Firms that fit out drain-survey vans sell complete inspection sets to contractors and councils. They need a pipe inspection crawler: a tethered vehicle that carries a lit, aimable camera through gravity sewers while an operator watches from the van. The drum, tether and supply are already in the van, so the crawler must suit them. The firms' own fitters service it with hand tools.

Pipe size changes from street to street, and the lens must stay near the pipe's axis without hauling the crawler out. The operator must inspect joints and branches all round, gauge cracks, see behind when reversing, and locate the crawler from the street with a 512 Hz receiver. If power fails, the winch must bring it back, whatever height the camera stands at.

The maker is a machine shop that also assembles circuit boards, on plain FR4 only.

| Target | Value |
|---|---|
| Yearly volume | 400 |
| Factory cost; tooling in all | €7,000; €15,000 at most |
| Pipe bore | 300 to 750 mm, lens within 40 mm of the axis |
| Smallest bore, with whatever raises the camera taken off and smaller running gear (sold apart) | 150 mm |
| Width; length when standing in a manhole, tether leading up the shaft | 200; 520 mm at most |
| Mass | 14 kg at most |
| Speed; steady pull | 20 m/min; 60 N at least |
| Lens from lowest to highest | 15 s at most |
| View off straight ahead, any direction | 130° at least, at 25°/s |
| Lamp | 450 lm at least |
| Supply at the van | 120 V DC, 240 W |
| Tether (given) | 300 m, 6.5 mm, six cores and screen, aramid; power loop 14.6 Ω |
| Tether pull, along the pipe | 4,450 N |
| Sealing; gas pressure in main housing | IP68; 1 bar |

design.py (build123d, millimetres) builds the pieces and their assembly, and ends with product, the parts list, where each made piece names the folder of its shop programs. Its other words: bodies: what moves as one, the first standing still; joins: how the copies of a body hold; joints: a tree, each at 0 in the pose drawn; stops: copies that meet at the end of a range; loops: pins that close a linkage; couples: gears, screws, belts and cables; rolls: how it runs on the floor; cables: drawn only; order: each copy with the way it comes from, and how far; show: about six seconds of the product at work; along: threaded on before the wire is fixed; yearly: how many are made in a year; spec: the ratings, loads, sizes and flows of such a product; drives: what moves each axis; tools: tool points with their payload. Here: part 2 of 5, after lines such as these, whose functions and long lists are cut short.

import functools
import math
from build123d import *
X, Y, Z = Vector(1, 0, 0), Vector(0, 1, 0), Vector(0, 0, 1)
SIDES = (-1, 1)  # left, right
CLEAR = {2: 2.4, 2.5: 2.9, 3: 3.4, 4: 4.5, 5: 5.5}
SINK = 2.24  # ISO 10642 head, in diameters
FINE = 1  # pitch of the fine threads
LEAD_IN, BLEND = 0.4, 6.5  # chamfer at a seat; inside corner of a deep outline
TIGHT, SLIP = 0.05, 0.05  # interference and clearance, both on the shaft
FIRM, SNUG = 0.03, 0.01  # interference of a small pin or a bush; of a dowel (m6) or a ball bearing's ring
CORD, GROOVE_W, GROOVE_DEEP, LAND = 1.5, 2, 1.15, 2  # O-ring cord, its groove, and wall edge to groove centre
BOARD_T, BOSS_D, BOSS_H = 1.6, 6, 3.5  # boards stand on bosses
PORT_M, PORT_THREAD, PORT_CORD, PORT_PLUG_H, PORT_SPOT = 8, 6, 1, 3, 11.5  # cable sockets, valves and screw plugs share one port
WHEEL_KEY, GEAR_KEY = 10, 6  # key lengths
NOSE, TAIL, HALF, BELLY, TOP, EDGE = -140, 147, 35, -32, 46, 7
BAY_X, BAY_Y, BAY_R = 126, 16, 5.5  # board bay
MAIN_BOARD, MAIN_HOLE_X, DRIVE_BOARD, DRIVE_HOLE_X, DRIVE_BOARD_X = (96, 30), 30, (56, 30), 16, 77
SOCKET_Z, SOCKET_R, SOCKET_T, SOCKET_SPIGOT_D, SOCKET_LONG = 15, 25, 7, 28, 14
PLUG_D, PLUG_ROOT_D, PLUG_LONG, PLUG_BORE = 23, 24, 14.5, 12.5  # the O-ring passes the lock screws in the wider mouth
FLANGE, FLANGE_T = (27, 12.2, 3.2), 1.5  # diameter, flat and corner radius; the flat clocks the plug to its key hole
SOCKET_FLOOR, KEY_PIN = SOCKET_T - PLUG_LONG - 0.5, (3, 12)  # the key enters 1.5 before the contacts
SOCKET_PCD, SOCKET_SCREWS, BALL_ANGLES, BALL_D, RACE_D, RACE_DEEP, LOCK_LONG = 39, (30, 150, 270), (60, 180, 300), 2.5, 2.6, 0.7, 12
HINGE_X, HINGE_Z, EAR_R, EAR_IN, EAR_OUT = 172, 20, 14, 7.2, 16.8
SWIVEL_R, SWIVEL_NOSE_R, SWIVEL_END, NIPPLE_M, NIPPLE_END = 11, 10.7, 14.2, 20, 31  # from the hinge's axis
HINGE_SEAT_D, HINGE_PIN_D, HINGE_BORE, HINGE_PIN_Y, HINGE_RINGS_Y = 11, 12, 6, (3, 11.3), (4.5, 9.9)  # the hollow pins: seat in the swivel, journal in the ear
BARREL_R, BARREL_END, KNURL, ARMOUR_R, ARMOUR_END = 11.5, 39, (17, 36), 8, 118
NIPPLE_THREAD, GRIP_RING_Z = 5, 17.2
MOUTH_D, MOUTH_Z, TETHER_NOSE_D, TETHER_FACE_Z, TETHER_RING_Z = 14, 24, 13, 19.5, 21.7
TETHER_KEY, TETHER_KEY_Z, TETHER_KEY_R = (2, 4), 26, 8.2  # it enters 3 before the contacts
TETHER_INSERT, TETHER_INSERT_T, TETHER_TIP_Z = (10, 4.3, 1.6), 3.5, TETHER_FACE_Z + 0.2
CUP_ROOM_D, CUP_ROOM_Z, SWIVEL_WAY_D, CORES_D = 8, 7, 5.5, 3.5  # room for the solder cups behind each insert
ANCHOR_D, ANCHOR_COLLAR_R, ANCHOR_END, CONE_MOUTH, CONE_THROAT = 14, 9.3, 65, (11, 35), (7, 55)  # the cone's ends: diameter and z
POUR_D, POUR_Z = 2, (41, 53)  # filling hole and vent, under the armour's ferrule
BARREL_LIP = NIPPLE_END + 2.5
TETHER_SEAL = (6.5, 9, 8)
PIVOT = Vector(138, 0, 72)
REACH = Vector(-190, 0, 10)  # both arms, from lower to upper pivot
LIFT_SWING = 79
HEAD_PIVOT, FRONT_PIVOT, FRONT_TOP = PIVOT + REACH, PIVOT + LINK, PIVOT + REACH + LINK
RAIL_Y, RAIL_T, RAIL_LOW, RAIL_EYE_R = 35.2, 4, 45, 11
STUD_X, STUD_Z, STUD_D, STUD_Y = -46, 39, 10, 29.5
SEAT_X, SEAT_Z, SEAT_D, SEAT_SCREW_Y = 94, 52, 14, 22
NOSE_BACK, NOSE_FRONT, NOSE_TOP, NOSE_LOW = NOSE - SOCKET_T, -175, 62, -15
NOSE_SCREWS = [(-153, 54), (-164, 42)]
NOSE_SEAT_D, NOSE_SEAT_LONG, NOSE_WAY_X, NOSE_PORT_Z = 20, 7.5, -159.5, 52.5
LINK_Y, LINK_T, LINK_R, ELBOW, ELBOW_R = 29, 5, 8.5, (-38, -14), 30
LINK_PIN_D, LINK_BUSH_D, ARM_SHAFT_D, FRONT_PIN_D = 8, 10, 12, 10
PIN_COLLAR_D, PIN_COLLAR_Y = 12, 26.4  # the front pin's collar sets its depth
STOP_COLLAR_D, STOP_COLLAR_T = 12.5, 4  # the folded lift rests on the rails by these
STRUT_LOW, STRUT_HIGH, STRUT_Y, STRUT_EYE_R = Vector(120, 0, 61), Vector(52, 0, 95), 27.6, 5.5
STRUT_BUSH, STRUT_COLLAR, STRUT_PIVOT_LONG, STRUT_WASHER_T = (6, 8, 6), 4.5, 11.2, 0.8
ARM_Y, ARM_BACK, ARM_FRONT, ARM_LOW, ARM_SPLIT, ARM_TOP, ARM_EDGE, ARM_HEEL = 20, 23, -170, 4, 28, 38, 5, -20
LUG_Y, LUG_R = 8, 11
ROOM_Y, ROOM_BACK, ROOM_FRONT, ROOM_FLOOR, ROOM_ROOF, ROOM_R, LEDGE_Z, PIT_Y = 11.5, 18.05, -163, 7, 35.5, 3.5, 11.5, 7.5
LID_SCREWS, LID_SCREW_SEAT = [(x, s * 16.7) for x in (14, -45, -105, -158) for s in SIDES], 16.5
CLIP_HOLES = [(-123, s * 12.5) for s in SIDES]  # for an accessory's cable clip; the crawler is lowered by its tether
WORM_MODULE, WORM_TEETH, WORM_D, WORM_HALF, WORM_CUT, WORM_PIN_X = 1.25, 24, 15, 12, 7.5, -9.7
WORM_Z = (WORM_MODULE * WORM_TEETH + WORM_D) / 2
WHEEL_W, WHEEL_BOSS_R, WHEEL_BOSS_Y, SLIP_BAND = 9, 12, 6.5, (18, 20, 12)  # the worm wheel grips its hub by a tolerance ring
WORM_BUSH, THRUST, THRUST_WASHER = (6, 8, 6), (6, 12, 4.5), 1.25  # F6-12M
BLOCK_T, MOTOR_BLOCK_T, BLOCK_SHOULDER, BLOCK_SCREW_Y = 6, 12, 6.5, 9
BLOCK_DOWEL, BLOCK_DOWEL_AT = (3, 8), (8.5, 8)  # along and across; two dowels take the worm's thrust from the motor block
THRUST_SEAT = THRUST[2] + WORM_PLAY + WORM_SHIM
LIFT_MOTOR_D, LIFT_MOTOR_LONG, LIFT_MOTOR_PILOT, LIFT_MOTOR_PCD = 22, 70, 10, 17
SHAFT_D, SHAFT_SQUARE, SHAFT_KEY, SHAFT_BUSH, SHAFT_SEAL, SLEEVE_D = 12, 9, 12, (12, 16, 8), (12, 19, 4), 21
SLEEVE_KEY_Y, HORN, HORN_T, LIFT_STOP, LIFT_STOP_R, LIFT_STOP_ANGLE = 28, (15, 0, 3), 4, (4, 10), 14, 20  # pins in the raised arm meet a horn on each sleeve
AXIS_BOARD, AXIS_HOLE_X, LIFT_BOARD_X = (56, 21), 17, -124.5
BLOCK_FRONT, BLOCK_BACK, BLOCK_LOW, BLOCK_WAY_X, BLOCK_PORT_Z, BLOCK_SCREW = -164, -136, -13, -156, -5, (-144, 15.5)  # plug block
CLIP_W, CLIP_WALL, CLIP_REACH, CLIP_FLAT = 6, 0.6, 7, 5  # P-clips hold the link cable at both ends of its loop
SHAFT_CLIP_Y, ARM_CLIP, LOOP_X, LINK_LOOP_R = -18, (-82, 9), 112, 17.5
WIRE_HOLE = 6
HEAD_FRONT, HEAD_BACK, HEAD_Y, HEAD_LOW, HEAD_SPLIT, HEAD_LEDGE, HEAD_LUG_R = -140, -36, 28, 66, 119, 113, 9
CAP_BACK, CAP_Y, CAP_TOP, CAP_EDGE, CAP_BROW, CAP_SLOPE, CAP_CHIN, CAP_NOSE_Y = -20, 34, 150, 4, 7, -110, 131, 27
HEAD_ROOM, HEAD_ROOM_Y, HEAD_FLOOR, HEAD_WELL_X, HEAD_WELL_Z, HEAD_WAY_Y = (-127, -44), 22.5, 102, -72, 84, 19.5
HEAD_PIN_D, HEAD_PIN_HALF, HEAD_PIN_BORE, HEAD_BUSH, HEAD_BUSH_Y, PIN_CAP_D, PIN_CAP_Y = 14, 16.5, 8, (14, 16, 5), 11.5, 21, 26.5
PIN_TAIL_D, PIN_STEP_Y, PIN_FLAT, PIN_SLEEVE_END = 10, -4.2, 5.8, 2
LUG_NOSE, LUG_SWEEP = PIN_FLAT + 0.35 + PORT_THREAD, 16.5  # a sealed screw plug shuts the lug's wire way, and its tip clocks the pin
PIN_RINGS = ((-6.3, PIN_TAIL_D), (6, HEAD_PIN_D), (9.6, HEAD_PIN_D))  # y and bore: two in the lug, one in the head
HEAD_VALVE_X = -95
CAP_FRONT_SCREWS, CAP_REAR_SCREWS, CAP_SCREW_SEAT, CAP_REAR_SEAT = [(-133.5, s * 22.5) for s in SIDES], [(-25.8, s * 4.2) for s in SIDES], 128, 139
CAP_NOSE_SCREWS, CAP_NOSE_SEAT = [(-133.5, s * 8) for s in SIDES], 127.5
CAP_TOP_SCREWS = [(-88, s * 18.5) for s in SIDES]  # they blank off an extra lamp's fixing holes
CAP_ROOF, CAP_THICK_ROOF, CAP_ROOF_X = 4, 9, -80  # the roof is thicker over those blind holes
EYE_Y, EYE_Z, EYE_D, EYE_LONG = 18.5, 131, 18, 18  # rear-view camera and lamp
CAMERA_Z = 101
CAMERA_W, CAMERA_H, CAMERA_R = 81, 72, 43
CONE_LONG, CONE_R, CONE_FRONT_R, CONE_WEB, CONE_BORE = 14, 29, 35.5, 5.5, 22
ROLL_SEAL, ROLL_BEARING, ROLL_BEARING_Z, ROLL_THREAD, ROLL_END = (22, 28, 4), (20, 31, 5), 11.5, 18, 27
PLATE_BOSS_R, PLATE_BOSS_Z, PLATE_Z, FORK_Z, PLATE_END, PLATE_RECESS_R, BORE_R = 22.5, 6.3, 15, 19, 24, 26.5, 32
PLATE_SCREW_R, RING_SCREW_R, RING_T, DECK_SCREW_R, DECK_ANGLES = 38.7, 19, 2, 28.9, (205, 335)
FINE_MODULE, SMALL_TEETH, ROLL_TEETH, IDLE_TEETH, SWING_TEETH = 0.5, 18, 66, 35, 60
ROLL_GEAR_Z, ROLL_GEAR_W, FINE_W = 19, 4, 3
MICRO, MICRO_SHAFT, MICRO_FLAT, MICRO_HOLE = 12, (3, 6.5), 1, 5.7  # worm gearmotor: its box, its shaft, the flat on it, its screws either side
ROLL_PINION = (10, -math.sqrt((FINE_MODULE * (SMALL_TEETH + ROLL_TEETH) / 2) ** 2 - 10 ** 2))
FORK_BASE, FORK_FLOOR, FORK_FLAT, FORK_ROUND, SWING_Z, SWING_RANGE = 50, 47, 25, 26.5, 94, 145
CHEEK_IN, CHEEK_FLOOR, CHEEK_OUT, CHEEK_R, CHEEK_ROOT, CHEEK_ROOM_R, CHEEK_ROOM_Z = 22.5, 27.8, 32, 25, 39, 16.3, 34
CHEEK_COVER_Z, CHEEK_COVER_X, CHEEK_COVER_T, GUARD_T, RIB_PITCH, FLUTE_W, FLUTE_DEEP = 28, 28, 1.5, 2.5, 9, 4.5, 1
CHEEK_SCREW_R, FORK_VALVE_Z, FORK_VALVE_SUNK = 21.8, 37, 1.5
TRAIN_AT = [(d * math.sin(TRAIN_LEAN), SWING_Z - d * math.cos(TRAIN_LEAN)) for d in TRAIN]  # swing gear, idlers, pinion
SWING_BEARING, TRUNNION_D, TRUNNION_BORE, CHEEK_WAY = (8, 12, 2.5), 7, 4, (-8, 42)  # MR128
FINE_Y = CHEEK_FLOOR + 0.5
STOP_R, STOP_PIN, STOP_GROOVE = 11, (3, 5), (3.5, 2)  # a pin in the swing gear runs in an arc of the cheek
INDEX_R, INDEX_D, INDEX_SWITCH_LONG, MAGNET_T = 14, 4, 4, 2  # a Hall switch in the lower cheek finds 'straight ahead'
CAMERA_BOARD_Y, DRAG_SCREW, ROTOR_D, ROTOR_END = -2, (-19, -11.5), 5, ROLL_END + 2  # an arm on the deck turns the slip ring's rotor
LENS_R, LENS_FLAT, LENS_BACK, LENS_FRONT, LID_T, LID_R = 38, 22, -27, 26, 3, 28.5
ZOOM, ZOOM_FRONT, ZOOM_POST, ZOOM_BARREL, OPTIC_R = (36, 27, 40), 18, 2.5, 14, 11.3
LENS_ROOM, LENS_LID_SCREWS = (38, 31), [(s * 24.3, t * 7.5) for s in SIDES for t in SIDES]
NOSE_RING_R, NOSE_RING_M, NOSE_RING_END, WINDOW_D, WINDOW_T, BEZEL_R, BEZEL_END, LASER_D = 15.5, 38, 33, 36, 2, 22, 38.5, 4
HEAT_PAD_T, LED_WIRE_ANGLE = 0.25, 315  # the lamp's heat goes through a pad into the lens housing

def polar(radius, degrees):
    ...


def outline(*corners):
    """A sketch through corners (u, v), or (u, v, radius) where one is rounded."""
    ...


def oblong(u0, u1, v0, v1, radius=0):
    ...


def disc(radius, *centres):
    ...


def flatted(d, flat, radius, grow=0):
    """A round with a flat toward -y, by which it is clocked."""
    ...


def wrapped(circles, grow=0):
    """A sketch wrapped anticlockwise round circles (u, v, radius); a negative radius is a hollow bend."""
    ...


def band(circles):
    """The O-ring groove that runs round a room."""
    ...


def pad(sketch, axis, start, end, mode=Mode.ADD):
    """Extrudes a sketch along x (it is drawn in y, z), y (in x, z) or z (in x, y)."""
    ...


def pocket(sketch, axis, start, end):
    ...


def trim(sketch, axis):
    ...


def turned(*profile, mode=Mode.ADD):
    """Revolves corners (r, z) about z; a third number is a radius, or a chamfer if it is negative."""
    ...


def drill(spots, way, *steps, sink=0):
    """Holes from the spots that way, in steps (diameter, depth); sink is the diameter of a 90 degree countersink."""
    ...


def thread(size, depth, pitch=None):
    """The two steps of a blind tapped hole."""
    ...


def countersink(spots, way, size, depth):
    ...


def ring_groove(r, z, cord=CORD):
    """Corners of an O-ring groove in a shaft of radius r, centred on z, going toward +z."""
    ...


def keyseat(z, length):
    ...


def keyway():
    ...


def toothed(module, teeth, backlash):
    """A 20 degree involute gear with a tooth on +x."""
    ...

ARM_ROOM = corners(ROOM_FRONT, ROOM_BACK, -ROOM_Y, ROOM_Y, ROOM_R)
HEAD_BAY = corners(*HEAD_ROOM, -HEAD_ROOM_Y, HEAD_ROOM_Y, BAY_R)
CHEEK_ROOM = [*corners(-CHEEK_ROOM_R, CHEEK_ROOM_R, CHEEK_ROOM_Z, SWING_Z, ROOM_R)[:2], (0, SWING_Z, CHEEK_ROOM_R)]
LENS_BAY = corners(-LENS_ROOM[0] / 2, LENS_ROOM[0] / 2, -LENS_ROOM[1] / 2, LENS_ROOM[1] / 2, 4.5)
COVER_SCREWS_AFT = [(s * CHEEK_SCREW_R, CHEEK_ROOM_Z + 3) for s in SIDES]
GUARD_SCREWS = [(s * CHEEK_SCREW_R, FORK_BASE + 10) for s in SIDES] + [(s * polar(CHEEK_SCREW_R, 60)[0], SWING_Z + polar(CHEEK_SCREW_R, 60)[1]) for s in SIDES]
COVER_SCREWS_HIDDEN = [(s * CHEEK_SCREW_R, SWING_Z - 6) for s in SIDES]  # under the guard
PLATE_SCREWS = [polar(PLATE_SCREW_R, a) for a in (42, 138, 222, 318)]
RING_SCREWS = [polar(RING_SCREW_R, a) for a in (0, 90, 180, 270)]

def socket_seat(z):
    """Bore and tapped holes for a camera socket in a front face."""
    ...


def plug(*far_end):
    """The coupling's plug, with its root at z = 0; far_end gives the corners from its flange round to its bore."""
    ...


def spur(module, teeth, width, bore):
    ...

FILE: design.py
def make_tether_swivel():
    """z runs along the tether, x along the hinge, y up. The contacts are wired and seated first; the resin behind them is poured through the left pin's bore."""
    half, r, relief, seat = EAR_IN - 0.1, NIPPLE_M / 2, NIPPLE_END - NIPPLE_THREAD, TETHER_FACE_Z - TETHER_INSERT_T
    with BuildPart() as p:
        pad(wrapped([(0, 0, SWIVEL_NOSE_R), (SWIVEL_R, 4, 0), (SWIVEL_R, SWIVEL_END, 0), (-SWIVEL_R, SWIVEL_END, 0), (-SWIVEL_R, 4, 0)]), "x", -half, half)
        turned((0, SWIVEL_END), (r, SWIVEL_END), *ring_groove(r, GRIP_RING_Z, 1), (r, relief - 2), (r - 0.8, relief - 2), (r - 0.8, relief), (r, relief), (r, NIPPLE_END, -0.7), (0, NIPPLE_END))
        turned((0, 0), (SWIVEL_WAY_D / 2, 0), (SWIVEL_WAY_D / 2, CUP_ROOM_Z), (CUP_ROOM_D / 2, CUP_ROOM_Z), (CUP_ROOM_D / 2, TETHER_FACE_Z), (TETHER_NOSE_D / 2, TETHER_FACE_Z),
               (TETHER_NOSE_D / 2, MOUTH_Z - 1.2), (MOUTH_D / 2, MOUTH_Z), (MOUTH_D / 2, NIPPLE_END - 0.3), (MOUTH_D / 2 + 0.3, NIPPLE_END), (0, NIPPLE_END), mode=Mode.SUBTRACT)
        pocket(flatted(*TETHER_INSERT), "z", seat, TETHER_FACE_Z)
        way = (TETHER_KEY[0] + SLIP) / 2
        pocket(oblong(-way, way, 0, TETHER_KEY_R + 0.3, 0.8), "z", TETHER_KEY_Z - 1.5, NIPPLE_END)  # keyway
        for s in SIDES:
            drill([(s * half, 0, 0)], X * -s, (HINGE_SEAT_D, half), sink=HINGE_SEAT_D + 0.6)
        drill([(0, SWIVEL_R, 0)], -Y, (2, 1.3))  # the locking pin's ball drops in when it stands upright
    return p.part


def make_tether_barrel():
    """It is knurled; an O-ring under its skirt keeps it from working loose, and grit out of the thread."""
    start, nut, r = SWIVEL_END + 1, NIPPLE_END - NIPPLE_THREAD, NIPPLE_M / 2
    with BuildPart() as p:
        turned((r + 0.05, start, -LEAD_IN), (BARREL_R, start, -LEAD_IN), (BARREL_R, BARREL_END, -1.5), (ANCHOR_D / 2 + 0.1, BARREL_END), (ANCHOR_D / 2 + 0.1, BARREL_LIP),
               (r + 0.2, BARREL_LIP), (r + 0.2, NIPPLE_END), (r, NIPPLE_END), (r, nut), (r + 0.05, nut))
    return p.part


def make_tether_plug():
    """It carries contacts, seal and key, but none of the pull."""
    r, root, seat = (TETHER_NOSE_D - SLIP) / 2, (MOUTH_D - SLIP) / 2, (CONE_MOUTH[0] + FIRM) / 2
    with BuildPart() as p:
        turned((CUP_ROOM_D / 2, TETHER_TIP_Z), (r, TETHER_TIP_Z, -0.3), *ring_groove(r, TETHER_RING_Z, 1), (r, MOUTH_Z - 0.7), (root, MOUTH_Z + 0.5), (root, NIPPLE_END), (seat, NIPPLE_END),
               (seat, CONE_MOUTH[1], -0.3), (CUP_ROOM_D / 2, CONE_MOUTH[1]))
        pocket(flatted(*TETHER_INSERT), "z", TETHER_TIP_Z, TETHER_TIP_Z + TETHER_INSERT_T)
        drill([(0, MOUTH_D / 2, TETHER_KEY_Z)], -Y, (TETHER_KEY[0], MOUTH_D / 2 - 2))
    return p.part


def make_tether_anchor():
    """The tether's aramid is splayed in its cone, and potted through the lower hole once the wired plug is pressed in; the barrel takes the pull from its collar."""
    r, throat, seal = ANCHOR_D / 2, CONE_THROAT[0] / 2, ANCHOR_END - TETHER_SEAL[2]
    with BuildPart() as p:
        turned((CONE_MOUTH[0] / 2, NIPPLE_END, -0.2), (ANCHOR_COLLAR_R, NIPPLE_END, -0.3), (ANCHOR_COLLAR_R, BARREL_LIP), (r, BARREL_LIP), (r, ANCHOR_END, -LEAD_IN), (TETHER_SEAL[1] / 2, ANCHOR_END),
               (TETHER_SEAL[1] / 2, seal), (throat, seal), (throat, CONE_THROAT[1]), (CONE_MOUTH[0] / 2, CONE_MOUTH[1]))
        drill([(0, r, z) for z in POUR_Z], -Y, (POUR_D, r))
    return p.part


def make_stud():
    r, long = (STUD_D + FIRM) / 2, RAIL_Y - STUD_Y
    with BuildPart() as p:
        turned((CLEAR[4] / 2, 0), (r, 0, -LEAD_IN), (r, long, -LEAD_IN), (CLEAR[4] / 2, long))
    return p.part


def make_cross_seat():
    """z runs across the carriage, x up."""
    with BuildPart() as p:
        turned((0, -RAIL_Y), (SEAT_D / 2, -RAIL_Y, -LEAD_IN), (SEAT_D / 2, RAIL_Y, -LEAD_IN), (0, RAIL_Y))
        pocket(oblong(-SEAT_D, TOP - SEAT_Z, -SEAT_D, SEAT_D), "z", -RAIL_Y, RAIL_Y)
        drill([(SEAT_D / 2, 0, s * SEAT_SCREW_Y) for s in SIDES], -X, (7.5, SEAT_D / 2), (CLEAR[4], SEAT_D))
        for s in SIDES:
            drill([(0, 0, s * RAIL_Y)], Z * -s, *thread(4, 6))
    return p.part


def board(length, width, holes):
    with BuildPart() as p:
        pad(oblong(-length / 2, length / 2, -width / 2, width / 2, 2), "z", 0, BOARD_T)
        drill([(s * holes, 0, 0) for s in SIDES], Z, (2.7, BOARD_T))
    return p.part


def make_main_board():
    return board(*MAIN_BOARD, MAIN_HOLE_X)


def make_drive_board():
    return board(*DRIVE_BOARD, DRIVE_HOLE_X)


def make_axis_board():
    return board(*AXIS_BOARD, AXIS_HOLE_X)


# ================================================================ lift
RAIL_HOLES = [(x, z, CLEAR[4]) for x, z in (*NOSE_SCREWS, (STUD_X, STUD_Z), (SEAT_X, SEAT_Z))] + [(FRONT_PIVOT.X, FRONT_PIVOT.Z, CLEAR[5])]
LIFT_STOP_AT = Vector(*polar(LIFT_STOP_R, 180 + LIFT_STOP_ANGLE + LIFT_SWING)).rotate(Axis.X, 90)


def make_rail():
    with BuildPart() as p:
        pad(wrapped([(-165, 40, 5), (-158, 40, 5), (-144, RAIL_LOW - 8, -8), (STUD_X - 13, RAIL_LOW - 4, -4), (STUD_X, STUD_Z, 6.5), (STUD_X + 13, RAIL_LOW - 4, -4),
                     (108, RAIL_LOW + 20, 20), (PIVOT.X, PIVOT.Z, RAIL_EYE_R), (106, 87, -20), (-158, 49, 12)]), "z", 0, RAIL_T)
        for x, z, d in (*RAIL_HOLES, (STRUT_LOW.X, STRUT_LOW.Z, 4)):
            drill([(x, z, 0)], Z, (d, RAIL_T))
        pocket(oblong(PIVOT.X - SHAFT_SQUARE / 2, PIVOT.X + SHAFT_SQUARE / 2, PIVOT.Z - SHAFT_SQUARE / 2, PIVOT.Z + SHAFT_SQUARE / 2), "z", 0, RAIL_T)
    return p.part


def make_nose_block():
    with BuildPart() as p:
        pad(outline((NOSE_BACK, NOSE_LOW), (NOSE_BACK, NOSE_TOP), (NOSE_BACK - 9, NOSE_TOP, 6), (NOSE_FRONT, NOSE_TOP - 18, 12), (NOSE_FRONT + 5, NOSE_LOW, 6)), "y", -RAIL_Y, RAIL_Y)
        drill([(NOSE_BACK, 0, SOCKET_Z)], -X, (NOSE_SEAT_D, NOSE_SEAT_LONG + 0.2), (10, NOSE_BACK - NOSE_WAY_X))
        pocket(Pos(0, SOCKET_Z) * flatted(*FLANGE, SLIP / 2), "x", NOSE_BACK - FLANGE_T, NOSE_BACK)
        drill([(NOSE_BACK - FLANGE_T, 0, SOCKET_Z)], -X, (NOSE_SEAT_D, 1), sink=NOSE_SEAT_D + 2 * LEAD_IN)
        drill([(NOSE_BACK, -SOCKET_PCD / 2, SOCKET_Z)], -X, (KEY_PIN[0] + 0.1, KEY_PIN[1] - SOCKET_T + 1), sink=KEY_PIN[0] + 2 * LEAD_IN)
        drill([(NOSE_BACK, 0, NOSE_PORT_Z)], -X, (PORT_M, 7.5), (PORT_M - FINE, NOSE_BACK - NOSE_WAY_X))
        drill([(NOSE_WAY_X, 0, NOSE_LOW)], Z, (PORT_SPOT, PORT_PLUG_H), (PORT_M, PORT_PLUG_H + 7.5), (PORT_M - FINE, NOSE_PORT_Z - NOSE_LOW))  # wire way
        for s in SIDES:
            drill([(x, s * RAIL_Y, z) for x, z in NOSE_SCREWS], Y * -s, *thread(4, 7.5))
    return p.part


def make_nose_plug():
    r = (NOSE_SEAT_D + TIGHT) / 2
    return plug((r, FLANGE_T), *ring_groove(r, (FLANGE_T + NOSE_SEAT_LONG) / 2), (r, NOSE_SEAT_LONG, -LEAD_IN), (PLUG_BORE / 2, NOSE_SEAT_LONG))


def make_front_arm():
    with BuildPart() as p:
        pad(wrapped([(REACH.X, REACH.Z, LINK_R), (*ELBOW, LINK_R - ELBOW_R), (0, 0, LINK_R), (*ELBOW, LINK_R + ELBOW_R)]), "z", 0, LINK_T)
        drill([(0, 0, 0), (REACH.X, REACH.Z, 0)], Z, (LINK_BUSH_D, LINK_T))
    return p.part


def cross_shaft(shoulder, end, *middle):
    """A shaft with a journal for a front arm at each end; middle gives the corners between its shoulders."""
    r = (LINK_PIN_D - SLIP) / 2
    with BuildPart() as p:
        turned((0, -end), (r, -end, -LEAD_IN), (r, -shoulder), *middle, (r, shoulder), (r, end, -LEAD_IN), (0, end))
        for s in SIDES:
            drill([(0, 0, s * end)], Z * -s, *thread(5, 9))
    return p.part


def make_arm_shaft():
    """z runs across the lift, x up."""
    shoulder, screw_z = LINK_Y - 0.1, SHAFT_CLIP_Y + CLIP_REACH
    with BuildPart() as p:
        add(cross_shaft(shoulder, RAIL_Y, *((ARM_SHAFT_D / 2, s * shoulder, -0.3) for s in SIDES)))
        pocket(oblong(CLIP_FLAT, ARM_SHAFT_D, -ARM_SHAFT_D, ARM_SHAFT_D), "z", SHAFT_CLIP_Y - 4, screw_z + 4)  # seat of the cable's clip
        drill([(CLIP_FLAT, 0, screw_z)], -X, *thread(3, 5.5))
    return p.part


def make_front_pin():
    """It slides into the head box up to its collar, and is bonded there with retaining compound."""
    r, shoulder = (FRONT_PIN_D - SLIP) / 2, HEAD_Y - 0.1
    return cross_shaft(shoulder, LINK_Y + LINK_T + 0.1, (r, -shoulder, -LEAD_IN), (r, PIN_COLLAR_Y), (PIN_COLLAR_D / 2, PIN_COLLAR_Y), (PIN_COLLAR_D / 2, shoulder, -0.3))


def make_stop_collar():
    """It keeps a front arm on its pin, and is the lift's lower stop."""
    with BuildPart() as p:
        turned((CLEAR[5] / 2, 0), (STOP_COLLAR_D / 2, 0, -0.2), (STOP_COLLAR_D / 2, STOP_COLLAR_T, -0.2), (CLEAR[5] / 2, STOP_COLLAR_T))
    return p.part


def make_strut_pivot():
    """Its screw clamps it by the collar, so that the strut doesn't bend the thread."""
    r = (STRUT_BUSH[0] - SLIP) / 2
    with BuildPart() as p:
        turned((2.1, 0), (4.5, 0), (4.5, STRUT_COLLAR, -0.3), (r, STRUT_COLLAR), (r, STRUT_PIVOT_LONG, -0.2), (2.1, STRUT_PIVOT_LONG))
    return p.part


def make_rear_arm():
    with BuildPart() as p:
        pad(outline((ARM_FRONT, ARM_LOW), (ARM_HEEL - 1.5, ARM_LOW, 7), (ARM_HEEL - 1.5, ARM_HEEL, 12), (ARM_BACK, ARM_HEEL, 14), (ARM_BACK, ARM_SPLIT), (ARM_FRONT, ARM_SPLIT)), "y", -ARM_Y, ARM_Y)
        eye, nose = (REACH.X, REACH.Z, LUG_R), [(REACH.X - LUG_NOSE + 2, REACH.Z - s * PORT_SPOT / 2, 2) for s in SIDES]
        pad(wrapped([eye, *nose, eye, (ARM_FRONT, ARM_LOW, 0), (ARM_FRONT, REACH.Z + LUG_R, 0)]), "y", -LUG_Y, LUG_Y)
        pocket(wrapped(ARM_ROOM), "z", LEDGE_Z, ARM_SPLIT)
        pocket(oblong(ROOM_FRONT, -WORM_HALF - MOTOR_BLOCK_T - 1, -ROOM_Y, ROOM_Y, ROOM_R), "z", ROOM_FLOOR, LEDGE_Z)
        pocket(oblong(-18, 18, -PIT_Y, PIT_Y, 7.4), "z", -12, LEDGE_Z)  # room for the worm wheel
        pocket(oblong(-13, 13, -PIT_Y, PIT_Y, 5.5), "z", -17, -12)
        pocket(band(ARM_ROOM), "z", ARM_SPLIT - GROOVE_DEEP, ARM_SPLIT)
        bosses = [(LIFT_BOARD_X + s * AXIS_HOLE_X, 0) for s in SIDES]
        pad(disc(BOSS_D / 2, *bosses), "z", ROOM_FLOOR, ROOM_FLOOR + BOSS_H)
        drill([(x, y, ROOM_FLOOR + BOSS_H) for x, y in bosses], -Z, *thread(2.5, 4.1))
        drill([(s * (WORM_HALF + BLOCK_T / 2), t * BLOCK_SCREW_Y, LEDGE_Z) for s in SIDES for t in SIDES], -Z, *thread(2.5, 8.3))
        drill([(-WORM_HALF - BLOCK_DOWEL_AT[0], s * BLOCK_DOWEL_AT[1], LEDGE_Z) for s in SIDES], -Z, (BLOCK_DOWEL[0], BLOCK_DOWEL[1] / 2), (BLOCK_DOWEL[0] - 0.2, BLOCK_DOWEL[1] / 2 + 1))
        drill([(ARM_CLIP[0], ARM_CLIP[1] + CLIP_REACH, ARM_LOW)], Z, *thread(3, 5.5))
        drill([(x, y, ARM_HEEL) for x, y in LID_SCREWS], Z, (5, LID_SCREW_SEAT - ARM_HEEL), (CLEAR[2.5], ARM_SPLIT - ARM_HEEL))
        for s in SIDES:
            drill([(0, s * ARM_Y, 0)], Y * -s, SHAFT_SEAL[1:], (SHAFT_BUSH[1], ARM_Y - PIT_Y), sink=SHAFT_SEAL[1] + 2 * LEAD_IN)
            drill([STRUT_HIGH - PIVOT + Y * s * ARM_Y], Y * -s, *thread(4, 5.2))
            drill([LIFT_STOP_AT + Y * s * ARM_Y], Y * -s, (LIFT_STOP[0], LIFT_STOP[1] - HORN_T), (LIFT_STOP[0] - 0.2, LIFT_STOP[1] - HORN_T + 1))
            drill([(BLOCK_SCREW[0], s * BLOCK_SCREW[1], ARM_LOW)], Z, *thread(3, 9))
        drill([REACH + Y * LUG_Y], -Y, (HEAD_PIN_D, LUG_Y - PIN_STEP_Y), sink=HEAD_PIN_D + 1)
        drill([REACH + Y * PIN_STEP_Y], -Y, (PIN_TAIL_D, LUG_Y + PIN_STEP_Y), sink=PIN_TAIL_D + 1)
        drill([REACH - X * LUG_NOSE], X, (PORT_M, LUG_NOSE), (WIRE_HOLE, ROOM_FRONT - REACH.X + LUG_NOSE))
        drill([(BLOCK_WAY_X, 0, ARM_LOW)], Z, (WIRE_HOLE, ROOM_FLOOR - ARM_LOW))
    return p.part


def make_arm_lid():
    with BuildPart() as p:
        pad(outline((-ARM_Y, ARM_SPLIT), (ARM_Y, ARM_SPLIT), (ARM_Y, ARM_TOP - ARM_EDGE), (ARM_Y - ARM_EDGE, ARM_TOP), (ARM_EDGE - ARM_Y, ARM_TOP), (-ARM_Y, ARM_TOP - ARM_EDGE)), "x", ARM_FRONT, ARM_BACK)
        pocket(oblong(LIFT_BOARD_X + 12, ROOM_BACK, -ROOM_Y, ROOM_Y, ROOM_R), "z", ARM_SPLIT, ROOM_ROOF)
        drill([(x, y, ARM_SPLIT) for x, y in LID_SCREWS], Z, *thread(2.5, 5.2))
        drill([(x, y, ARM_TOP) for x, y in CLIP_HOLES], -Z, *thread(3, 5))
    return p.part


def bush_block(thickness):
    """z runs along the worm, away from it; y is up."""
    half, high = ROOM_Y - 0.1, WORM_Z - LEDGE_Z
    pad(outline((-half, -high), (half, -high), (half, BLOCK_SHOULDER), (6, BLOCK_SHOULDER), (6, high), (-6, high), (-6, BLOCK_SHOULDER), (-half, BLOCK_SHOULDER)), "z", 0, thickness)
    drill([(0, 0, 0)], Z, (WORM_BUSH[1], thickness))
    drill([(s * BLOCK_SCREW_Y, -high, BLOCK_T / 2) for s in SIDES], Y, (2.7, 2 * high))


def make_worm_block():
    """The worm's thrust presses it against the end of the arm's room."""
    half = ROOM_Y - 0.1
    with BuildPart() as p:
        bush_block(BLOCK_T)
        trim(outline((-half, 0), (half, 0), (half, BLOCK_T, ROOM_R), (-half, BLOCK_T, ROOM_R)), "y")
    return p.part


def make_motor_block():
    """Two dowels take the worm's thrust, and its long foot keeps it from tipping."""
    along, across = BLOCK_DOWEL_AT
    with BuildPart() as p:
        bush_block(MOTOR_BLOCK_T)
        drill([(0, 0, 0)], Z, (THRUST[1] + 0.2, THRUST_SEAT))
        drill([(0, 0, MOTOR_BLOCK_T)], -Z, (LIFT_MOTOR_PILOT, MOTOR_BLOCK_T - THRUST_SEAT - WORM_BUSH[2]))
        drill([(0, s * LIFT_MOTOR_PCD / 2, 0) for s in SIDES], Z, (2.2, MOTOR_BLOCK_T))
        drill([(s * across, LEDGE_Z - WORM_Z, along) for s in SIDES], Y, (BLOCK_DOWEL[0], BLOCK_DOWEL[1] / 2 + 0.5), (BLOCK_DOWEL[0] - 0.2, BLOCK_DOWEL[1] / 2 + 1.5), sink=BLOCK_DOWEL[0] + 0.6)
    return p.part


def make_lift_shaft():
    r, end, flat = (SHAFT_D - SLIP) / 2, RAIL_Y + RAIL_T - 0.2, (SHAFT_SQUARE - SLIP) / 2
    with BuildPart() as p:
        turned((0, -end), (r, -end, -LEAD_IN), (r, end, -LEAD_IN), (0, end))
        keyseat(0, SHAFT_KEY)
        for s in SIDES:
            keyseat(s * SLEEVE_KEY_Y, WHEEL_KEY)
            pocket(disc(SHAFT_D) - oblong(-flat, flat, -flat, flat), "z", s * RAIL_Y, s * end)
            drill([(0, 0, s * end)], Z * -s, *thread(5, 10))
    return p.part


def make_shaft_sleeve():
    """It is keyed to the fixed shaft; its horn is the lift's upper stop."""
    long = RAIL_Y - ARM_Y - 0.2
    cradles = [(*polar(LIFT_STOP_R, s * LIFT_STOP_ANGLE), -LIFT_STOP[0] / 2 - 0.1) for s in SIDES]
    with BuildPart() as p:
        pad(disc(SLEEVE_D / 2), "z", 0, long)
        pad(wrapped([(0, 0, SLEEVE_D / 2), cradles[0], HORN, cradles[1]]), "z", 0, HORN_T)
        drill([(0, 0, 0)], Z, (SHAFT_D, long), sink=SHAFT_D + 2 * LEAD_IN)
        keyway()
    return p.part


def make_slip_hub():
    """The worm wheel slips on it at 14 Nm, so that a snagged lift folds and the teeth are spared."""
    r, end = SLIP_BAND[0] / 2, PIT_Y - 0.05
    with BuildPart() as p:
        turned((SHAFT_D / 2, -end), (r + 2, -end), (r + 2, -WHEEL_BOSS_Y), (r, -WHEEL_BOSS_Y), (r, end, -LEAD_IN), (SHAFT_D / 2, end, -LEAD_IN))
        keyway()
    return p.part


def make_plug_block():
    with BuildPart() as p:
        pad(outline((BLOCK_FRONT, BLOCK_LOW, 8), (BLOCK_BACK, BLOCK_LOW), (BLOCK_BACK, ARM_LOW), (BLOCK_FRONT, ARM_LOW)), "y", -ARM_Y, ARM_Y)
        drill([(BLOCK_WAY_X, 0, ARM_LOW)], -Z, (11, GROOVE_DEEP), (7, ARM_LOW - BLOCK_PORT_Z))
        drill([(BLOCK_BACK, 0, BLOCK_PORT_Z)], -X, (PORT_M, 7.5), (PORT_M - FINE, BLOCK_BACK - BLOCK_WAY_X))
        countersink([(BLOCK_SCREW[0], s * BLOCK_SCREW[1], BLOCK_LOW) for s in SIDES], Z, 3, ARM_LOW - BLOCK_LOW)
    return p.part


def make_head_box():
    heel = HEAD_PIVOT.Z - HEAD_LOW
    with BuildPart() as p:
        pad(wrapped([(HEAD_FRONT, HEAD_SPLIT, 0), (HEAD_FRONT + 5, HEAD_LOW + 8, 5), (FRONT_TOP.X, FRONT_TOP.Z, HEAD_LUG_R), (FRONT_TOP.X + 15, HEAD_LOW - BLEND, -BLEND), (HEAD_BACK - heel, HEAD_PIVOT.Z, heel),
                     (HEAD_BACK + BLEND, HEAD_LEDGE - BLEND, -BLEND), (CAP_BACK - 1, HEAD_LEDGE, 0), (CAP_BACK - 1, HEAD_SPLIT, 0)]), "y", -HEAD_Y, HEAD_Y)
        pocket(oblong(HEAD_PIVOT.X - LUG_SWEEP, HEAD_BACK + 5, -LUG_Y - 0.2, LUG_Y + 0.2, 4.5), "z", HEAD_LOW, HEAD_PIVOT.Z + LUG_SWEEP)
        pocket(wrapped(HEAD_BAY), "z", HEAD_FLOOR, HEAD_SPLIT)
        pocket(oblong(HEAD_ROOM[0], HEAD_WELL_X, -HEAD_ROOM_Y, HEAD_ROOM_Y, BAY_R), "z", HEAD_WELL_Z, HEAD_FLOOR)
        pocket(band(HEAD_BAY), "z", HEAD_SPLIT - GROOVE_DEEP, HEAD_SPLIT)
        socket_seat(CAMERA_Z)
        drill([FRONT_TOP + Y * HEAD_Y], -Y, (PIN_COLLAR_D + 0.5, HEAD_Y - PIN_COLLAR_Y))
        drill([FRONT_TOP + Y * PIN_COLLAR_Y], -Y, (FRONT_PIN_D, HEAD_Y + PIN_COLLAR_Y), sink=FRONT_PIN_D + 1)
        for s in SIDES:
            drill([HEAD_PIVOT + Y * s * HEAD_Y], Y * -s, (PIN_CAP_D + 0.4, HEAD_Y - PIN_CAP_Y), (HEAD_BUSH[1], HEAD_Y - HEAD_BUSH_Y), (HEAD_PIN_D, HEAD_Y - LUG_Y))
            drill([HEAD_PIVOT + Y * s * PIN_CAP_Y], Y * -s, (HEAD_BUSH[1], 1), sink=HEAD_BUSH[1] + 2 * LEAD_IN)
            drill([HEAD_PIVOT + Y * s * HEAD_BUSH_Y], Y * -s, (HEAD_PIN_D, 1), sink=HEAD_PIN_D + 1)
        drill([(HEAD_PIVOT.X, HEAD_WAY_Y, HEAD_FLOOR)], -Z, (WIRE_HOLE - 0.5, HEAD_FLOOR - HEAD_PIVOT.Z))
        drill([(x, y, HEAD_SPLIT) for x, y in CAP_FRONT_SCREWS], -Z, *thread(3, 8))
        drill([(x, y, HEAD_SPLIT) for x, y in CAP_NOSE_SCREWS], -Z, *thread(2.5, 4.3))
        drill([(x, y, HEAD_SPLIT) for x, y in CAP_REAR_SCREWS], -Z, (3, HEAD_SPLIT - HEAD_LEDGE))
        drill([(HEAD_VALVE_X, 0, HEAD_LOW)], Z, (PORT_SPOT, PORT_PLUG_H), (PORT_M, PORT_PLUG_H + 7.5), (PORT_M - FINE, HEAD_WELL_Z - HEAD_LOW))
    return p.part


def make_head_cap():
    with BuildPart() as p:
        pad(outline((HEAD_FRONT, HEAD_SPLIT), (CAP_BACK, HEAD_SPLIT), (CAP_BACK, CAP_TOP - CAP_BROW), (CAP_BACK - CAP_BROW, CAP_TOP), (CAP_SLOPE, CAP_TOP), (HEAD_FRONT, CAP_CHIN)), "y", -CAP_Y, CAP_Y)
        trim(outline((HEAD_FRONT, -CAP_NOSE_Y), (CAP_SLOPE - 8, -CAP_Y, 20), (CAP_BACK, -CAP_Y, 5), (CAP_BACK, CAP_Y, 5), (CAP_SLOPE - 8, CAP_Y, 20), (HEAD_FRONT, CAP_NOSE_Y)), "z")
        for s in SIDES:
            pocket(outline((s * (CAP_Y - CAP_EDGE - 1), CAP_TOP + 1), (s * (CAP_Y + 1), CAP_TOP + 1), (s * (CAP_Y + 1), CAP_TOP - CAP_EDGE - 1)), "x", HEAD_FRONT, CAP_BACK)
        pocket(oblong(CAP_SLOPE + 2, HEAD_ROOM[1], -HEAD_ROOM_Y, HEAD_ROOM_Y, BAY_R), "z", HEAD_SPLIT, CAP_TOP - CAP_THICK_ROOF)
        pocket(oblong(CAP_ROOF_X, HEAD_ROOM[1], -HEAD_ROOM_Y, HEAD_ROOM_Y, BAY_R), "z", HEAD_SPLIT, CAP_TOP - CAP_ROOF)
        drill([(x, y, CAP_TOP) for x, y in CAP_TOP_SCREWS], -Z, *thread(3, 6.9), sink=SINK * 3)
        drill([(x, y, CAP_TOP) for x, y in CAP_NOSE_SCREWS], -Z, (5, CAP_TOP - CAP_NOSE_SEAT), (CLEAR[2.5], CAP_TOP - HEAD_SPLIT))
        drill([(CAP_BACK, s * EYE_Y, EYE_Z) for s in SIDES], -X, (EYE_D, EYE_LONG), (WIRE_HOLE, CAP_BACK - HEAD_ROOM[1] + BAY_R))
        for spots, seat in ((CAP_FRONT_SCREWS, CAP_SCREW_SEAT), (CAP_REAR_SCREWS, CAP_REAR_SEAT)):
            drill([(x, y, CAP_TOP) for x, y in spots], -Z, (6, CAP_TOP - seat), (CLEAR[3], CAP_TOP - HEAD_SPLIT))
    return p.part


def make_head_pin():
    """A screw draws its shoulder against the arm's lug, and its flat clocks the wire hole. It is stepped, so that no O-ring passes a cross hole."""
    r, tail, end = (HEAD_PIN_D - SLIP) / 2, (PIN_TAIL_D - SLIP) / 2, PIN_SLEEVE_END + 0.2 - HEAD_PIN_HALF
    grooves = [ring_groove((d - SLIP) / 2, y) for y, d in PIN_RINGS]
    with BuildPart() as p:
        turned((0, end), (tail, end, -LEAD_IN), *grooves[0], (tail, PIN_STEP_Y), (r, PIN_STEP_Y, -0.3), *grooves[1], *grooves[2], (r, HEAD_PIN_HALF, -LEAD_IN), (0, HEAD_PIN_HALF))
        drill([(0, 0, HEAD_PIN_HALF)], -Z, (HEAD_PIN_BORE, HEAD_PIN_HALF + (WIRE_HOLE - 1) / 2))
        drill([(0, 0, end)], Z, *thread(4, 7.2))
        drill([(0, 0, 0)], X, (WIRE_HOLE - 1.5, HEAD_PIN_D))
        pocket(oblong(-HEAD_PIN_D, -PIN_FLAT, -r, r), "z", PIN_STEP_Y, -PIN_STEP_Y)
    return p.part


def make_pin_sleeve():
    """The head pin's left journal."""
    r, long = (HEAD_PIN_D - SLIP) / 2, HEAD_PIN_HALF - LUG_Y
    with BuildPart() as p:
        turned((PIN_TAIL_D / 2, 0, -0.2), (r, 0, -0.2), (r, long, -LEAD_IN), (CLEAR[4] / 2, long), (CLEAR[4] / 2, long - PIN_SLEEVE_END), (PIN_TAIL_D / 2, long - PIN_SLEEVE_END))
    return p.part


def make_pin_cap():
    r = (HEAD_BUSH[1] + TIGHT) / 2
    with BuildPart() as p:
        turned((0, -4), (r, -4, -LEAD_IN), *ring_groove(r, -2), (r, 0), (PIN_CAP_D / 2, 0), (PIN_CAP_D / 2, 2, -LEAD_IN), (0, 2))
        drill([(0, 0, 2)], -Z, *thread(3, 3))  # to draw it out by
    return p.part


# ================================================================ camera
def camera_section():
    trim(oblong(-CAMERA_W / 2, CAMERA_W / 2, -CAMERA_H / 2, CAMERA_H / 2), "z")


def make_roll_shaft():
    seat, track, bearing, end = (CONE_BORE + TIGHT) / 2, (ROLL_SEAL[0] - SLIP) / 2, (ROLL_BEARING[0] + SNUG) / 2, ROLL_BEARING_Z + ROLL_BEARING[2] - 0.3
    return plug((seat, FLANGE_T), (seat, CONE_WEB - 0.5), (track, CONE_WEB), (track, ROLL_BEARING_Z, -0.3), (bearing, ROLL_BEARING_Z), (bearing, end, -0.3),
                (ROLL_THREAD / 2 - 0.8, end), (ROLL_THREAD / 2 - 0.8, end + 2), (ROLL_THREAD / 2, end + 2), (ROLL_THREAD / 2, ROLL_END, -0.7), (PLUG_BORE / 2, ROLL_END))


def make_rear_housing():
    with BuildPart() as p:
        turned((CONE_BORE / 2, 0), (CONE_R, 0, 2), (CONE_FRONT_R, CONE_LONG - 3, 4), (CONE_FRONT_R, CONE_LONG, -0.3), (PLATE_BOSS_R + 0.5, CONE_LONG, -LEAD_IN), (PLATE_BOSS_R + 0.5, CONE_WEB), (CONE_BORE / 2, CONE_WEB))
        pocket(flatted(*FLANGE, SLIP / 2), "z", 0, FLANGE_T)
        drill([(SOCKET_PCD / 2, 0, 0)], Z, (KEY_PIN[0] + 0.1, CONE_WEB), sink=KEY_PIN[0] + 2 * LEAD_IN)
    return p.part

def make_roll_plate():
    r, top, seat = BORE_R - SLIP / 2, ROLL_BEARING_Z + ROLL_BEARING[2], (ROLL_BEARING[1] - SNUG) / 2
    with BuildPart() as p:
        turned((ROLL_SEAL[1] / 2, PLATE_BOSS_Z, -LEAD_IN), (PLATE_BOSS_R, PLATE_BOSS_Z, -LEAD_IN), (PLATE_BOSS_R, PLATE_Z), (CAMERA_R, PLATE_Z, -1.2), (CAMERA_R, FORK_Z), (r, FORK_Z), *ring_groove(r, FORK_Z + 2.2),
               (r, PLATE_END, -0.5), (PLATE_RECESS_R, PLATE_END), (PLATE_RECESS_R, top), (seat, top, -0.3), (seat, ROLL_BEARING_Z),
               (13.3, ROLL_BEARING_Z), (13.3, PLATE_BOSS_Z + ROLL_SEAL[2]), (ROLL_SEAL[1] / 2, PLATE_BOSS_Z + ROLL_SEAL[2]))
        camera_section()
        countersink([(x, y, PLATE_Z) for x, y in PLATE_SCREWS], Z, 2.5, FORK_Z - PLATE_Z)
        drill([(x, y, top) for x, y in RING_SCREWS], -Z, *thread(2, 4.7))
        drill([(*polar(DECK_SCREW_R, a), PLATE_END) for a in DECK_ANGLES], -Z, *thread(2, 4.7))
    return p.part


def make_bearing_ring():
    with BuildPart() as p:
        pad(disc(PLATE_BOSS_R + 0.5), "z", 0, RING_T)
        drill([(0, 0, 0)], Z, (27, RING_T))
        countersink([(x, y, RING_T) for x, y in RING_SCREWS], -Z, 2, RING_T)
    return p.part


def make_roll_gear():
    start, hub = ROLL_BEARING_Z + ROLL_BEARING[2] - ROLL_GEAR_Z, ROLL_END - ROLL_GEAR_Z
    with BuildPart() as p:
        turned((ROLL_THREAD / 2, start), (11.8, start), (11.8, hub, -0.3), (ROLL_THREAD / 2, hub))
        pad(toothed(FINE_MODULE, ROLL_TEETH, 0.08 * FINE_MODULE) - disc(11), "z", 0, ROLL_GEAR_W)
        drill([(0, 12, (ROLL_GEAR_W + hub) / 2)], -Y, (2, 4))
    return p.part


def make_motor_deck():
    with BuildPart() as p:
        pad(disc(BORE_R - 0.3), "z", 0, RING_T)
        trim(outline((-BORE_R, -8), (-BORE_R, -BORE_R), (BORE_R, -BORE_R), (BORE_R, -8), (16, -8), (11, -13, 3), (-11, -13, 3), (-16, -8)), "z")
        drill([(*ROLL_PINION, 0)], Z, (4, RING_T))
        drill([(*DRAG_SCREW, 0)], Z, (2, RING_T))
        countersink([(ROLL_PINION[0] + s * MICRO_HOLE, ROLL_PINION[1], 0) for s in SIDES], Z, 2, RING_T)
        drill([(*polar(DECK_SCREW_R, a), 0) for a in DECK_ANGLES], Z, (CLEAR[2], RING_T))
    return p.part


def make_slip_ring_arm():
    with BuildPart() as p:
        pad(wrapped([(0, 0, 4.5), (*DRAG_SCREW, 2.7)]), "z", ROLL_END + 0.5, ROTOR_END)
        pad(disc(2.6, DRAG_SCREW), "z", PLATE_END + RING_T, ROTOR_END)
        drill([(0, 0, ROTOR_END)], -Z, (ROTOR_D + 0.2, 2))
        drill([(*DRAG_SCREW, ROTOR_END)], -Z, (CLEAR[2], ROTOR_END - PLATE_END))
    return p.part


def make_pinion():
    d = MICRO_SHAFT[0]
    with BuildPart() as p:
        pad(toothed(FINE_MODULE, SMALL_TEETH, 0.08 * FINE_MODULE), "z", 0, FINE_W)
        drill([(0, 0, FINE_W)], -Z, (2 * MICRO_FLAT - 0.2, FINE_W), sink=d + 0.8 * FINE_MODULE)
        pocket(disc(d / 2) & oblong(-d, MICRO_FLAT, -d, d), "z", 0, FINE_W)
    return p.part


def make_swing_idler():
    return spur(FINE_MODULE, IDLE_TEETH, FINE_W, 3.1)


def make_swing_gear():
    with BuildPart() as p:
        add(spur(FINE_MODULE, SWING_TEETH, FINE_W, TRUNNION_D))
        drill([(STOP_R, 0, 0)], Z, (STOP_PIN[0], FINE_W))
    return p.part


def cheek_plan(start, half, less=0):
    return [(-half, start, 0), (half, start, 0), (half, FORK_BASE + 1, 0), (0, SWING_Z, CHEEK_R - less), (-half, FORK_BASE + 1, 0)]


def make_fork():
    with BuildPart() as p:
        turned((0, FORK_Z), (CAMERA_R, FORK_Z), (CAMERA_R, SWING_Z + CHEEK_R), (0, SWING_Z + CHEEK_R))
        camera_section()
        trim(wrapped([(-CAMERA_R, FORK_BASE, 0), (-CAMERA_R, 0, 0), (CAMERA_R, 0, 0), (CAMERA_R, FORK_BASE, 0), (CHEEK_ROOT, FORK_BASE + BLEND, -BLEND), (0, SWING_Z, CHEEK_R - 0.1), (-CHEEK_ROOT, FORK_BASE + BLEND, -BLEND)]), "y")
        pocket(oblong(-CHEEK_IN, CHEEK_IN, FORK_BASE, 2 * SWING_Z, BLEND), "x", -CAMERA_R, CAMERA_R)
        drill([(0, 0, FORK_Z)], Z, (2 * BORE_R, FORK_ROUND - FORK_Z), sink=2 * (BORE_R + LEAD_IN))
        with BuildSketch(mode=Mode.PRIVATE) as room:
            Circle(BORE_R)
            Rectangle(CAMERA_W, 2 * FORK_FLAT, mode=Mode.INTERSECT)
            fillet(room.vertices(), 4.5)
        pocket(room.sketch, "z", FORK_ROUND, FORK_FLOOR)
        bosses = [(s * AXIS_HOLE_X, CAMERA_BOARD_Y) for s in SIDES]
        pad(disc(BOSS_D / 2, *bosses), "z", FORK_FLOOR - BOSS_H, FORK_FLOOR)
        drill([(x, y, FORK_FLOOR - BOSS_H) for x, y in bosses], Z, *thread(2.5, 4.1))
        drill([(x, y, FORK_Z) for x, y in PLATE_SCREWS], Z, *thread(2.5, 6.8))
        for s in SIDES:
            pocket(oblong(-CAMERA_R, CAMERA_R, CHEEK_COVER_Z, 2 * SWING_Z), "y", s * CHEEK_OUT, s * CAMERA_R)
            pocket(wrapped(CHEEK_ROOM), "y", s * CHEEK_FLOOR, s * CHEEK_OUT)
            pocket(band(CHEEK_ROOM), "y", s * (CHEEK_OUT - GROOVE_DEEP), s * CHEEK_OUT)
            drill([(0, s * CHEEK_FLOOR, SWING_Z)], Y * -s, (SWING_BEARING[1] - SNUG, SWING_BEARING[2]), (10.5, SWING_BEARING[2] + 0.2))
            drill([(0, s * (CHEEK_FLOOR - SWING_BEARING[2] - 0.2), SWING_Z)], Y * -s, (SWING_BEARING[0] + 0.1, CHEEK_FLOOR - CHEEK_IN), sink=SWING_BEARING[0] + 1)
            drill([(x, s * CHEEK_OUT, z) for x, z in COVER_SCREWS_AFT + COVER_SCREWS_HIDDEN + GUARD_SCREWS], Y * -s, *thread(2, 4.7))
        drill([(x, CHEEK_FLOOR, z) for x, z in TRAIN_AT[1:3]], -Y, (3, 3.9), (2.8, 4.5))  # blind, for the cheek's inner face is wet
        half = SWING_RANGE - math.degrees((STOP_GROOVE[0] - STOP_PIN[0]) / 2 / STOP_R)
        with BuildSketch(mode=Mode.PRIVATE) as track:
            SlotArc(Edge.make_three_point_arc(*(Vector(polar(STOP_R, 90 + k * half)) + (0, SWING_Z) for k in (-1, 0, 1))), STOP_GROOVE[0])
        pocket(track.sketch, "y", CHEEK_FLOOR - STOP_GROOVE[1], CHEEK_FLOOR)
        drill([(TRAIN_AT[3][0], CHEEK_FLOOR, TRAIN_AT[3][1])], -Y, (4, CHEEK_FLOOR - FORK_FLAT))
        countersink([(TRAIN_AT[3][0] + s * MICRO_HOLE, CHEEK_FLOOR, TRAIN_AT[3][1]) for s in SIDES], -Y, 2, CHEEK_FLOOR - FORK_FLAT)
        drill([(CHEEK_WAY[0], -CHEEK_FLOOR, CHEEK_WAY[1])], Y, (WIRE_HOLE, CHEEK_FLOOR - FORK_FLAT))
        drill([(0, -CHEEK_FLOOR, SWING_Z - INDEX_R)], Y, (INDEX_D, INDEX_SWITCH_LONG))
        drill([(CAMERA_W / 2, 0, FORK_VALVE_Z)], -X, (PORT_SPOT, FORK_VALVE_SUNK), (PORT_M, FORK_VALVE_SUNK + 6.6), (PORT_M - FINE, CAMERA_W / 2 - BORE_R + 1))
    return p.part


def make_cheek_cover():
    """x across, y forward, z outward from the cheek's face."""
    high, flat = CAMERA_H / 2 - CHEEK_OUT, CHEEK_COVER_X - CAMERA_H / 2 + CHEEK_OUT + 0.5
    with BuildPart() as p:
        pad(wrapped(cheek_plan(CHEEK_COVER_Z + 0.2, CHEEK_COVER_X, 0.1)), "z", 0, high)
        pocket(oblong(-CAMERA_R, CAMERA_R, FORK_BASE, 2 * SWING_Z), "z", CHEEK_COVER_T, high)
        for s in SIDES:
            pocket(outline((s * flat, high), (s * CHEEK_COVER_X, high), (s * CHEEK_COVER_X, 0.5)), "y", 0, FORK_BASE + 12)
        countersink([(x, y, high) for x, y in COVER_SCREWS_AFT], -Z, 2, high)
        countersink([(x, y, CHEEK_COVER_T) for x, y in COVER_SCREWS_HIDDEN], -Z, 2, CHEEK_COVER_T)
        drill([(x, y, 0) for x, y in GUARD_SCREWS], Z, (CLEAR[2], high))
    return p.part


def make_guard():
    with BuildPart() as p:
        pad(wrapped([(-CHEEK_R - 1, FORK_BASE + 0.2, 0), (CHEEK_R + 1, FORK_BASE + 0.2, 0), (0, SWING_Z, CHEEK_R - 0.1)]), "z", 0, GUARD_T)
        for k in (-1.5, -0.5, 0.5, 1.5):
            x = k * RIB_PITCH
            pocket(oblong(x - FLUTE_W / 2, x + FLUTE_W / 2, FORK_BASE + 4, SWING_Z + (10 if abs(k) > 1 else -8), FLUTE_W / 2 - 0.1), "z", GUARD_T - FLUTE_DEEP, GUARD_T)
        pocket(disc(6, (0, SWING_Z)), "z", GUARD_T - FLUTE_DEEP / 2, GUARD_T)
        countersink([(x, y, GUARD_T) for x, y in GUARD_SCREWS], -Z, 2, GUARD_T)
    return p.part


def make_lens_housing():
    ring, seat = NOSE_RING_M / 2, NOSE_RING_END - 0.75
    with BuildPart() as p:
        turned((0, LENS_BACK), (LID_R + 0.5, LENS_BACK), (LENS_R, -13, 16), (LENS_R, 11, 16), (LID_R, LENS_FRONT, 3), (ring - 0.8, LENS_FRONT), (ring - 0.8, LENS_FRONT + 2), (ring, LENS_FRONT + 2), (ring, NOSE_RING_END, -0.6),
               (NOSE_RING_R + 1.4, NOSE_RING_END), (NOSE_RING_R + 1.4, seat), (NOSE_RING_R, seat), (NOSE_RING_R, LENS_FRONT), (0, LENS_FRONT))
        trim(oblong(-CAMERA_R, CAMERA_R, -LENS_FLAT, LENS_FLAT), "z")
        pocket(wrapped(LENS_BAY), "z", LENS_BACK, ZOOM_FRONT)
        pocket(band(LENS_BAY), "z", LENS_BACK, LENS_BACK + GROOVE_DEEP)
        drill([(x, y, LENS_BACK) for x, y in LENS_LID_SCREWS], Z, *thread(2, 5.7))
        wall = LENS_FRONT - ZOOM_FRONT
        drill([(0, 0, ZOOM_FRONT)], Z, (ZOOM_BARREL + 0.5, wall))
        drill([(s * OPTIC_R, 0, ZOOM_FRONT) for s in SIDES], Z, (LASER_D, wall))
        drill([(0, s * OPTIC_R, ZOOM_FRONT) for s in SIDES], Z, (CLEAR[2], wall))
        drill([(*polar(OPTIC_R, LED_WIRE_ANGLE), ZOOM_FRONT)], Z, (WIRE_HOLE, wall))
        for s in SIDES:
            drill([(0, s * LENS_FLAT, 0)], Y * -s, (TRUNNION_D, LENS_FLAT - LENS_ROOM[1] / 2), sink=TRUNNION_D + 1)
        drill([(0, -LENS_FLAT, -INDEX_R)], Y, (INDEX_D, MAGNET_T))
    return p.part


def make_lens_lid():
    with BuildPart() as p:
        pad(disc(LID_R), "z", 0, LID_T)
        trim(oblong(-CAMERA_R, CAMERA_R, -LENS_FLAT, LENS_FLAT), "z")
        countersink([(x, y, LID_T) for x, y in LENS_LID_SCREWS], -Z, 2, LID_T)
    return p.part


def make_bezel():
    lip = NOSE_RING_END + WINDOW_T
    with BuildPart() as p:
        turned((NOSE_RING_M / 2, LENS_FRONT + 0.2), (BEZEL_R, LENS_FRONT + 0.2, -0.3), (BEZEL_R, BEZEL_END, 3), (NOSE_RING_R + 0.5, BEZEL_END, -2), (NOSE_RING_R + 0.5, lip),
               (NOSE_RING_M / 2 + 0.2, lip), (NOSE_RING_M / 2 + 0.2, lip - 3), (NOSE_RING_M / 2, lip - 3))
    return p.part


def trunnion(bore, *outer_end):
    seat, r = (TRUNNION_D + FIRM) / 2, (SWING_BEARING[0] + SNUG) / 2
    with BuildPart() as p:
        turned((bore / 2, LENS_ROOM[1] / 2), (seat, LENS_ROOM[1] / 2, -0.3), *ring_groove(seat, LENS_FLAT - 2.5, 1), (seat, LENS_FLAT), (r, LENS_FLAT, -0.1),
               *ring_groove(r, CHEEK_IN + 1.1, 1), (r, CHEEK_FLOOR), (r + 0.7, CHEEK_FLOOR), (r + 0.7, FINE_Y), *outer_end)
    return p.part
